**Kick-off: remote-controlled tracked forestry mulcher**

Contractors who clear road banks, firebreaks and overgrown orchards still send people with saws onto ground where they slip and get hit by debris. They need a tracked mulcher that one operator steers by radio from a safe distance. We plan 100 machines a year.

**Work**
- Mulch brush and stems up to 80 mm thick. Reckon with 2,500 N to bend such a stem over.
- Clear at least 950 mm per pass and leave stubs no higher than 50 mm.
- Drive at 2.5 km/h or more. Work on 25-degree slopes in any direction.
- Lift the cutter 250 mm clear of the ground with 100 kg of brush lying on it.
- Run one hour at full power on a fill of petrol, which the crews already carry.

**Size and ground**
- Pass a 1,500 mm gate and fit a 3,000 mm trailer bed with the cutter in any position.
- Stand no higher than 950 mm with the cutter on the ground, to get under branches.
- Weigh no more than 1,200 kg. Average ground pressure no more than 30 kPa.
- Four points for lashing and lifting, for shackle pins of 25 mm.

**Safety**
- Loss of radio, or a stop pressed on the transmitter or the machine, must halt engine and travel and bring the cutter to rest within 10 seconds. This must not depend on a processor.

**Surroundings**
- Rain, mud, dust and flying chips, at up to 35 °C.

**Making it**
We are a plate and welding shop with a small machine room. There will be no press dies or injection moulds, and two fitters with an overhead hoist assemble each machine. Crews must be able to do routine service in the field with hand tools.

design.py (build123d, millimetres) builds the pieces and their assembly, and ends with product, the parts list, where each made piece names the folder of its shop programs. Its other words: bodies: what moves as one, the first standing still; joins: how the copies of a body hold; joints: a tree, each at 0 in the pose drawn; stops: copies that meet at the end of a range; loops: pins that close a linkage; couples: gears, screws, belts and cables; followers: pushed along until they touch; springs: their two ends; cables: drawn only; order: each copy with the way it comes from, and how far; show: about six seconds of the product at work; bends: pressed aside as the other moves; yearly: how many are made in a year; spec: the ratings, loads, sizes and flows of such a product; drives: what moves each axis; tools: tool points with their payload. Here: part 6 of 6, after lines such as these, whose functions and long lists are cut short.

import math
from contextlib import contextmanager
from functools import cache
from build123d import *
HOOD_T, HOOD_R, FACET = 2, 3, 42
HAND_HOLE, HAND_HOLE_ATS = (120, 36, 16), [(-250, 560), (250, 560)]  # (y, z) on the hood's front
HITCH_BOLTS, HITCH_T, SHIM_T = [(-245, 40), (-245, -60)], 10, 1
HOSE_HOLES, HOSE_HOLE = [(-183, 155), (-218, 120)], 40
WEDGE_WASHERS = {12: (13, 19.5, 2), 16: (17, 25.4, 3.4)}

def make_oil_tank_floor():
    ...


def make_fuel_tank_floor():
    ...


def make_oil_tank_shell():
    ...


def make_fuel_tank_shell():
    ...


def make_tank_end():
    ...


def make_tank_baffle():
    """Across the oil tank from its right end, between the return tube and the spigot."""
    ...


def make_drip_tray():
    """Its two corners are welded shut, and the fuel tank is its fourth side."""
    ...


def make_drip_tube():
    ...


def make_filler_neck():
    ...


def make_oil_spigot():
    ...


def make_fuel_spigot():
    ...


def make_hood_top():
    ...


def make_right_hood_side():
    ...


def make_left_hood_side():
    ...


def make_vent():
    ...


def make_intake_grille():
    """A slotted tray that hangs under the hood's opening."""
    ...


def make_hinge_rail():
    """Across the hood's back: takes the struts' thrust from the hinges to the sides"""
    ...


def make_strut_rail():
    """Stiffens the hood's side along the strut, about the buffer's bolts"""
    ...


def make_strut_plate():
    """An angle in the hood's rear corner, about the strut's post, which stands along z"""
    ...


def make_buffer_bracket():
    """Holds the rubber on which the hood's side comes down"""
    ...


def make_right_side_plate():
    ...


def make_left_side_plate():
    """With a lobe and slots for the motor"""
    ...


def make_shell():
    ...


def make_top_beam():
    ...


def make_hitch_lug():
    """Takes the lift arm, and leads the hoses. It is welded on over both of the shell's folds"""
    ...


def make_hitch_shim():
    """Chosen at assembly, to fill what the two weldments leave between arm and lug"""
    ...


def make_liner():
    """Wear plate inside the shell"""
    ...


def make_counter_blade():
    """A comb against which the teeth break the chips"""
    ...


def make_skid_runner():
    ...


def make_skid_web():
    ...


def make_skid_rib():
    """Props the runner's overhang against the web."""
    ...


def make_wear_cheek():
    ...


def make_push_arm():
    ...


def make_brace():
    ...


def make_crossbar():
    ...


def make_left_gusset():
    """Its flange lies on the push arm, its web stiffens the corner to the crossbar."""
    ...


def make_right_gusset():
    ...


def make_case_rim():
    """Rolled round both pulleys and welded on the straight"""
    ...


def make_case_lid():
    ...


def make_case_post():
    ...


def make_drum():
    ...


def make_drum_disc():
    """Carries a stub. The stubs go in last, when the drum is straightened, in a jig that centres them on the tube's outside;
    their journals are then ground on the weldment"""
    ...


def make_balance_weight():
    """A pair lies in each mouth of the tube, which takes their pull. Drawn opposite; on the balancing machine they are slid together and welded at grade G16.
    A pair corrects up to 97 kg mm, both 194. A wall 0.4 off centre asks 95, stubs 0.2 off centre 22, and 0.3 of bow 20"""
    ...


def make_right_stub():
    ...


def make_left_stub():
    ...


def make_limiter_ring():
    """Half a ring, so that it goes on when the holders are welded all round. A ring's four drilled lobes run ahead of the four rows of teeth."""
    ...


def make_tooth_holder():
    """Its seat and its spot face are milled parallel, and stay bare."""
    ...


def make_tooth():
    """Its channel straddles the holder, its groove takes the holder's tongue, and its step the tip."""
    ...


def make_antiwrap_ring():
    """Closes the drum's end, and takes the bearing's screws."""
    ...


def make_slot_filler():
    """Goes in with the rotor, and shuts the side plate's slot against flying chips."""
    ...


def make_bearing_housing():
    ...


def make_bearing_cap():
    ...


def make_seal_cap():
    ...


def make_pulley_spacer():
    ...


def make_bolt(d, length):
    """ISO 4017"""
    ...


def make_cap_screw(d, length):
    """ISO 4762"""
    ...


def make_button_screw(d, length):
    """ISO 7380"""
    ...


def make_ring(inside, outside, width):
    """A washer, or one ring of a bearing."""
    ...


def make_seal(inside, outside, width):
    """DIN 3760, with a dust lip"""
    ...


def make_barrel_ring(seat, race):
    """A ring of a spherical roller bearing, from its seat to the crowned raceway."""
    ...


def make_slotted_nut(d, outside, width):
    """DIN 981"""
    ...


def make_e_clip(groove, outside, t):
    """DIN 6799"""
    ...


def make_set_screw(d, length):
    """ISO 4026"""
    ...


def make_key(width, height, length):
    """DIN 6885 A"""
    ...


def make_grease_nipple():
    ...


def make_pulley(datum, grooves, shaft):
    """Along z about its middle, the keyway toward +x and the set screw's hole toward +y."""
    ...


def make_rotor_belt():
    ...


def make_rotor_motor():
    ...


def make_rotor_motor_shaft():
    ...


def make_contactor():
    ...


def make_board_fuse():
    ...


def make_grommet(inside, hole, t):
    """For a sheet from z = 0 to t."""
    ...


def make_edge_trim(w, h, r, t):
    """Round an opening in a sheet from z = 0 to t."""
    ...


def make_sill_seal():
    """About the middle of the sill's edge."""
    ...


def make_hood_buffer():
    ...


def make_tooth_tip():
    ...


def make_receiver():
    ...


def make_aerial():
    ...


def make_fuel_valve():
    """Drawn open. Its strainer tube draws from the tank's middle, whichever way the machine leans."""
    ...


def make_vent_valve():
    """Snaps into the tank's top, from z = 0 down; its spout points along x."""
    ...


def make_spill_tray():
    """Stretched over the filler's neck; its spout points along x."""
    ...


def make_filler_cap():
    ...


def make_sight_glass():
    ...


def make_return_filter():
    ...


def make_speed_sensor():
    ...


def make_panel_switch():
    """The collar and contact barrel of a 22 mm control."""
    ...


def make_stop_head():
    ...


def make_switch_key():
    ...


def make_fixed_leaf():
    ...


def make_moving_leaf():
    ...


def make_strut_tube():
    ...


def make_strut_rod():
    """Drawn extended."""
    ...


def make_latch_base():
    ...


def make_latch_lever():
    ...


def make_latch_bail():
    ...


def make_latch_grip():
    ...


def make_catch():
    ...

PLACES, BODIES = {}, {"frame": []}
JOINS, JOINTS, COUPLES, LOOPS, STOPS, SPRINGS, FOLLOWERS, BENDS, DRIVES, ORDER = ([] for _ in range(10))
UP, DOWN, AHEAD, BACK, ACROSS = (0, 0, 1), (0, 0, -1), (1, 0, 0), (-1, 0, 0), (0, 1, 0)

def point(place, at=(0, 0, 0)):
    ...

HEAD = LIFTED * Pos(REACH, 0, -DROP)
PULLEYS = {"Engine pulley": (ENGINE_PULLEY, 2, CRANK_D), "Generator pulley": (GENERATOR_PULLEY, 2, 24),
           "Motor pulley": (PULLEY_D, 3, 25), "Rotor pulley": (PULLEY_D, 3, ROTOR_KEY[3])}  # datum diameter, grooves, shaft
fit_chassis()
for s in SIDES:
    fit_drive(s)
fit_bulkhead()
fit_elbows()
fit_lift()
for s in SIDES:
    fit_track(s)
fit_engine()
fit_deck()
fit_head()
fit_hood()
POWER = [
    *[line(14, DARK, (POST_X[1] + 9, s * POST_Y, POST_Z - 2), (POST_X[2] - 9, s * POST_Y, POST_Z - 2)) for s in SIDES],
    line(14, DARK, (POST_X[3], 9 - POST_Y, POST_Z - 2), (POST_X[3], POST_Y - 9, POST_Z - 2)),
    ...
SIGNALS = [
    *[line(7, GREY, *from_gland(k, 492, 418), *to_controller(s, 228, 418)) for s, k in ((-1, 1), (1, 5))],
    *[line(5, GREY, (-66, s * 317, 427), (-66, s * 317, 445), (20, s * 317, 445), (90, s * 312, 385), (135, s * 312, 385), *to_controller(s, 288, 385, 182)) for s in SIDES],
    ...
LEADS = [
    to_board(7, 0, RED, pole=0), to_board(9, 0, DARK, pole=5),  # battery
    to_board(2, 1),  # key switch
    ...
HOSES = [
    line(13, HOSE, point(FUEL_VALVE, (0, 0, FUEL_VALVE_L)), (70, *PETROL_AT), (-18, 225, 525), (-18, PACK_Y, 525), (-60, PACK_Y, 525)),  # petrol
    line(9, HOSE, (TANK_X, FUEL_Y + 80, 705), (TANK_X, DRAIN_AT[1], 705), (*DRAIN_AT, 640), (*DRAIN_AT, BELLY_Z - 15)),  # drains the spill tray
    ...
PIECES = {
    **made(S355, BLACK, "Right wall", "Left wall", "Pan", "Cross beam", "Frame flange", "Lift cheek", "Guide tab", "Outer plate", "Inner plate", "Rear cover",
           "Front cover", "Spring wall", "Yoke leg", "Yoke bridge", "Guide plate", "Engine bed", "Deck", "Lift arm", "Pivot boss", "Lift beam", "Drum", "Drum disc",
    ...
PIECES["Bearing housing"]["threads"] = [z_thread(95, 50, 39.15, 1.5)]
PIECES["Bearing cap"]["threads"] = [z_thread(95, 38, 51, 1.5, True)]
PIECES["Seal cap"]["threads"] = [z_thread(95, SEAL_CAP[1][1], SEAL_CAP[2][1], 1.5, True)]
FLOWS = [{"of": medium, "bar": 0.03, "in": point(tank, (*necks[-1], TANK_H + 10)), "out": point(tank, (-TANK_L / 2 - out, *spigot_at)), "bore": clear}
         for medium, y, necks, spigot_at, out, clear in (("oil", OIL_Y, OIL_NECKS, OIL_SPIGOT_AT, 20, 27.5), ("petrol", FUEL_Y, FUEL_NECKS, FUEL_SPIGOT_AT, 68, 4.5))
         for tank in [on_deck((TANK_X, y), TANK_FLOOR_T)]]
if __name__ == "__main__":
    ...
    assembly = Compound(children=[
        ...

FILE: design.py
        PLACES["Oil tank floor"][0] * make_oil_tank_floor(),  # Oil tank floor-1
        PLACES["Oil tank shell"][0] * make_oil_tank_shell(),  # Oil tank shell-1
        *[place * make_tank_end() for place in PLACES["Tank end"]],  # Tank end
        PLACES["Tank baffle"][0] * make_tank_baffle(),  # Tank baffle-1
        PLACES["Oil spigot"][0] * make_oil_spigot(),  # Oil spigot-1
        *[place * make_filler_neck() for place in PLACES["Filler neck"]],  # Filler neck
        *[place * make_sight_glass() for place in PLACES["Sight glass"]],  # Sight glass
        PLACES["Filler cap"][0] * make_filler_cap(),  # Filler cap-1
        PLACES["Return filter"][0] * make_return_filter(),  # Return filter-1
        PLACES["Fuel tank floor"][0] * make_fuel_tank_floor(),  # Fuel tank floor-1
        PLACES["Fuel tank shell"][0] * make_fuel_tank_shell(),  # Fuel tank shell-1
        PLACES["Fuel spigot"][0] * make_fuel_spigot(),  # Fuel spigot-1
        PLACES["Drip tray"][0] * make_drip_tray(),  # Drip tray-1
        PLACES["Drip tube"][0] * make_drip_tube(),  # Drip tube-1
        PLACES["Fuel valve"][0] * make_fuel_valve(),  # Fuel valve-1
        PLACES["Vent valve"][0] * make_vent_valve(),  # Vent valve-1
        PLACES["Spill tray"][0] * make_spill_tray(),  # Spill tray-1
        PLACES["Fuel cap"][0] * make_filler_cap(),  # Fuel cap-1
        PLACES["Contactor"][0] * make_contactor(),  # Contactor-1
        PLACES["Precharge relay"][0] * make_board_fuse(),  # Precharge relay-1
        PLACES["Radio receiver"][0] * make_receiver(),  # Radio receiver-1
        PLACES["Shell"][0] * make_shell(),  # Shell-1
        PLACES["Top beam"][0] * make_top_beam(),  # Top beam-1
        *[place * make_hitch_lug() for place in PLACES["Hitch lug"]],  # Hitch lug
        *[place * make_grommet(33, HOSE_HOLE, HITCH_T) for place in PLACES["Hose grommet"]],  # Hose grommet
        PLACES["Right side plate"][0] * make_right_side_plate(),  # Right side plate-1
        PLACES["Left side plate"][0] * make_left_side_plate(),  # Left side plate-1
        PLACES["Button screw M5x8"][0] * make_button_screw(5, 8),  # Button screw M5x8-1
        *[place * make_liner() for place in PLACES["Liner"]],  # Liner
        *[place * make_button_screw(8, 20) for place in PLACES["Button screw M8x20"]],  # Button screw M8x20
        PLACES["Counter blade"][0] * make_counter_blade(),  # Counter blade-1
        PLACES["Drum"][0] * make_drum(),  # Drum-1
        PLACES["Right stub"][0] * make_right_stub(),  # Right stub-1
        *[place * make_drum_disc() for place in PLACES["Drum disc"]],  # Drum disc
        PLACES["Left stub"][0] * make_left_stub(),  # Left stub-1
        *[place * make_limiter_ring() for place in PLACES["Limiter ring"]],  # Limiter ring
        *[place * make_tooth_holder() for place in PLACES["Tooth holder"]],  # Tooth holder
        *[place * make_tooth() for place in PLACES["Tooth"]],  # Tooth
        *[place * make_tooth_tip() for place in PLACES["Tooth tip"]],  # Tooth tip
        *[place * make_cap_screw(16, 60) for place in PLACES["Cap screw M16x60"]],  # Cap screw M16x60
        *[place * make_balance_weight() for place in PLACES["Balance weight"]],  # Balance weight
        *[place * make_antiwrap_ring() for place in PLACES["Anti-wrap ring"]],  # Anti-wrap ring
        *[place * make_slot_filler() for place in PLACES["Slot filler"]],  # Slot filler
        *[place * make_bearing_housing() for place in PLACES["Bearing housing"]],  # Bearing housing
        *[place * make_seal(58, 72, 8) for place in PLACES["Seal 58x72x8"]],  # Seal 58x72x8
        *[place * make_grease_nipple() for place in PLACES["Grease nipple"]],  # Grease nipple
        *[place * make_cap_screw(14, 40) for place in PLACES["Cap screw M14x40"]],  # Cap screw M14x40
        *[place * make_barrel_ring(50, 68) for place in PLACES["Bearing 22210 inner"]],  # Bearing 22210 inner
        *[place * make_barrel_ring(90, 68.3) for place in PLACES["Bearing 22210 outer"]],  # Bearing 22210 outer
        PLACES["Lock nut KM10"][0] * make_slotted_nut(50, 70, 11),  # Lock nut KM10-1
        PLACES["Bearing cap"][0] * make_bearing_cap(),  # Bearing cap-1
        *[place * make_set_screw(6, 25) for place in PLACES["Set screw M6x25"]],  # Set screw M6x25
        PLACES["Seal cap"][0] * make_seal_cap(),  # Seal cap-1
        PLACES["Seal 60x75x8"][0] * make_seal(60, 75, 8),  # Seal 60x75x8-1
        PLACES["Pulley spacer"][0] * make_pulley_spacer(),  # Pulley spacer-1
        PLACES["Key 14x9x45"][0] * make_key(14, 9, 45),  # Key 14x9x45-1
        PLACES["Rotor pulley"][0] * make_pulley(*PULLEYS["Rotor pulley"]),  # Rotor pulley-1
        PLACES["Shaft end washer"][0] * make_ring(13, 56, 6),  # Shaft end washer-1
        PLACES["Wedge washer M12"][0] * make_ring(*WEDGE_WASHERS[12]),  # Wedge washer M12-1
        *[place * make_bolt(12, 30) for place in PLACES["Bolt M12x30"]],  # Bolt M12x30
        PLACES["Rotor motor"][0] * make_rotor_motor(),  # Rotor motor-1
        PLACES["Rotor motor shaft"][0] * make_rotor_motor_shaft(),  # Rotor motor shaft-1
        *[place * make_cap_screw(10, 45) for place in PLACES["Cap screw M10x45"]],  # Cap screw M10x45
        PLACES["Speed sensor"][0] * make_speed_sensor(),  # Speed sensor-1
        PLACES["Motor pulley"][0] * make_pulley(*PULLEYS["Motor pulley"]),  # Motor pulley-1
        *[place * make_rotor_belt() for place in PLACES["Rotor belt"]],  # Rotor belt
        PLACES["Case lid"][0] * make_case_lid(),  # Case lid-1
        *[place * make_case_post() for place in PLACES["Case post"]],  # Case post
        PLACES["Case rim"][0] * make_case_rim(),  # Case rim-1
        *[place * make_cap_screw(8, 140) for place in PLACES["Cap screw M8x140"]],  # Cap screw M8x140
        *[place * make_skid_runner() for place in PLACES["Skid runner"]],  # Skid runner
        *[place * make_skid_web() for place in PLACES["Skid web"]],  # Skid web
        *[place * make_skid_rib() for place in PLACES["Skid rib"]],  # Skid rib
        *[place * make_cap_screw(12, 40) for place in PLACES["Cap screw M12x40"]],  # Cap screw M12x40
        *[place * make_wear_cheek() for place in PLACES["Wear cheek"]],  # Wear cheek
        *[place * make_cap_screw(12, 50) for place in PLACES["Cap screw M12x50"]],  # Cap screw M12x50
        *[place * make_cap_screw(12, 55) for place in PLACES["Cap screw M12x55"]],  # Cap screw M12x55
        PLACES["Crossbar"][0] * make_crossbar(),  # Crossbar-1
        PLACES["Right gusset"][0] * make_right_gusset(),  # Right gusset-1
        PLACES["Left gusset"][0] * make_left_gusset(),  # Left gusset-1
        *[place * make_push_arm() for place in PLACES["Push arm"]],  # Push arm
        *[place * make_button_screw(12, 40) for place in PLACES["Button screw M12x40"]],  # Button screw M12x40
        *[place * make_brace() for place in PLACES["Brace"]],  # Brace
        *[place * make_cap_screw(12, 70) for place in PLACES["Cap screw M12x70"]],  # Cap screw M12x70
        *[place * make_hitch_shim() for place in PLACES["Hitch shim"]],  # Hitch shim
        *[place * make_bolt(20, 60) for place in PLACES["Bolt M20x60"]],  # Bolt M20x60
        PLACES["Sill seal"][0] * make_sill_seal(),  # Sill seal-1
        *[place * make_strut_tube() for place in PLACES["Gas strut tube"]],  # Gas strut tube
        *[place * make_strut_rod() for place in PLACES["Gas strut rod"]],  # Gas strut rod
        *[place * make_e_clip(6, 12, 0.7) for place in PLACES["E-clip 6"]],  # E-clip 6
        *[place * make_strut_plate() for place in PLACES["Strut plate"]],  # Strut plate
        PLACES["Hood top"][0] * make_hood_top(),  # Hood top-1
        PLACES["Hinge rail"][0] * make_hinge_rail(),  # Hinge rail-1
        PLACES["Right hood side"][0] * make_right_hood_side(),  # Right hood side-1
        *[place * make_strut_rail() for place in PLACES["Strut rail"]],  # Strut rail
        PLACES["Left hood side"][0] * make_left_hood_side(),  # Left hood side-1
        *[place * make_buffer_bracket() for place in PLACES["Buffer bracket"]],  # Buffer bracket
        *[place * make_button_screw(6, 16) for place in PLACES["Button screw M6x16"]],  # Button screw M6x16
        *[place * make_button_screw(6, 20) for place in PLACES["Button screw M6x20"]],  # Button screw M6x20
        *[place * make_hood_buffer() for place in PLACES["Hood buffer"]],  # Hood buffer
        PLACES["Stop button"][0] * make_panel_switch(),  # Stop button-1
        PLACES["Stop button head"][0] * make_stop_head(),  # Stop button head-1
        *[place * make_ring(22, 29, 6) for place in PLACES["Switch nut"]],  # Switch nut
        PLACES["Key switch"][0] * make_panel_switch(),  # Key switch-1
        PLACES["Switch key"][0] * make_switch_key(),  # Switch key-1
        PLACES["Aerial"][0] * make_aerial(),  # Aerial-1
        *[place * make_edge_trim(*HAND_HOLE, HOOD_T) for place in PLACES["Hand trim"]],  # Hand trim
        *[place * make_vent() for place in PLACES["Vent"]],  # Vent
        *[place * make_button_screw(5, 12) for place in PLACES["Button screw M5x12"]],  # Button screw M5x12
        PLACES["Intake grille"][0] * make_intake_grille(),  # Intake grille-1
        *[place * make_latch_base() for place in PLACES["Latch base"]],  # Latch base
        *[place * make_latch_lever() for place in PLACES["Latch lever"]],  # Latch lever
        *[place * make_latch_grip() for place in PLACES["Latch grip"]],  # Latch grip
        *[place * make_latch_bail() for place in PLACES["Latch bail"]],  # Latch bail
        *[place * make_button_screw(4, 6) for place in PLACES["Button screw M4x6"]],  # Button screw M4x6
        *[place * make_fixed_leaf() for place in PLACES["Hinge fixed leaf"]],  # Hinge fixed leaf
        *[place * make_moving_leaf() for place in PLACES["Hinge moving leaf"]],  # Hinge moving leaf
        *[place * make_catch() for place in PLACES["Catch"]],  # Catch
    ])

product = {
    "name": "Remote-controlled tracked forestry mulcher",
    "yearly": 100,
    "pieces": PIECES,
    "bodies": BODIES,
    "joins": JOINS,
    "joints": JOINTS,
    "stops": STOPS,
    "loops": LOOPS,
    "couples": COUPLES,
    "springs": SPRINGS,
    "followers": FOLLOWERS,
    "bends": BENDS,
    "drives": DRIVES,
    "tools": [{"on": "Shell-1", "at": point(HEAD), "payload_kg": 100}],
    # Engine, 26 kW: the pump takes 16.8 kW at 180 bar and the generator 8.2. When the engine sags, the board turns the generator off and the batteries drive.
    # 48 V rail: four 12 V 39 Ah batteries, the 300 A fuse and the 400 A contactor, 50 mm2. The precharge relay fills the controllers before it closes.
    #   The generator, 56 V 125 A, joins behind the main fuse by 25 mm2 and a 150 A fuse of its own.
    #   Track motors, 70 A and 140 A peak each: their 150 A controllers, each fed by 25 mm2 and a 150 A fuse; the orange cable holds three phases and the brake's pair.
    #   Brakes, 48 V 0.6 A, on without current: the controllers' brake outputs. Encoders, 5 V: the controllers' inputs, grey cable.
    # 12 V rail: starter battery 50 Ah and the engine's 30 A charging coil; 25 mm2 to the starter; 2.5 mm2 through the 20 A fuse to the main board, which has 15 A.
    #   Behind the key switch: the cooler's fan, 3.3 A, and the cowls' two, 1 A each, by the board's transistor; the radio receiver, 0.2 A; the speed sensor.
    #   Behind the receiver's two stop relays and the stop button, in series and whatever the processor does: valve coils, 4 x 1.8 A, two at a time;
    #   contactor and precharge relay, 0.8 A; fuel valve and the engine's governor and fuel solenoid, 1.5 A; its starter relay, 0.3 A. The board's transistors switch them.
    #   The stop button has two channels in a cable of its own: one contact lies in that chain, the other earths the coil of the board's stop relay, which lies in it too.
    #   The processor reads both, and starts nothing until it has seen them agree.
    #   The board's ignition relay earths the magneto when it drops, and its arming relay feeds the rotor's valve. So a stop halts engine, petrol and tracks, and brakes the rotor.
    #   Inputs: rotor speed, engine speed, oil temperature, oil pressure, the contactor's auxiliary contact, the stop chain and its two channels.
    #   Signals out: each controller's speed and enable, the governor's throttle and the generator's enable.
    # 5 V rail: the main board's regulator, 0.1 A, for its processor.
    "cables": POWER + SIGNALS + LEADS + HOSES,
    "order": ORDER,
    "show": [
        {"move": {"lift": -24, "engine": 1440, "rotor": 360}, "seconds": 1.5},
        {"move": {"right sprocket": 360, "left sprocket": 360, "engine": 3600, "rotor": 1800}, "seconds": 2.5, "steady": True},
        {"move": {"right sprocket": 500, "left sprocket": 220, "engine": 4680, "rotor": 2520}, "seconds": 1, "steady": True},
        {"move": {"lift": 0, "engine": 6120, "rotor": 2880}, "seconds": 1.5},
    ],
    "spec": {"grams": 960000, "volts": 48, "flows": FLOWS,
             "loads": [{"on": "Crossbar-1", "newtons": 2500, "way": BACK},  # bends an 80 mm stem over
                       {"joint": "right sprocket", "newton_metres": 600}, {"joint": "rotor", "newton_metres": 57}]},
}
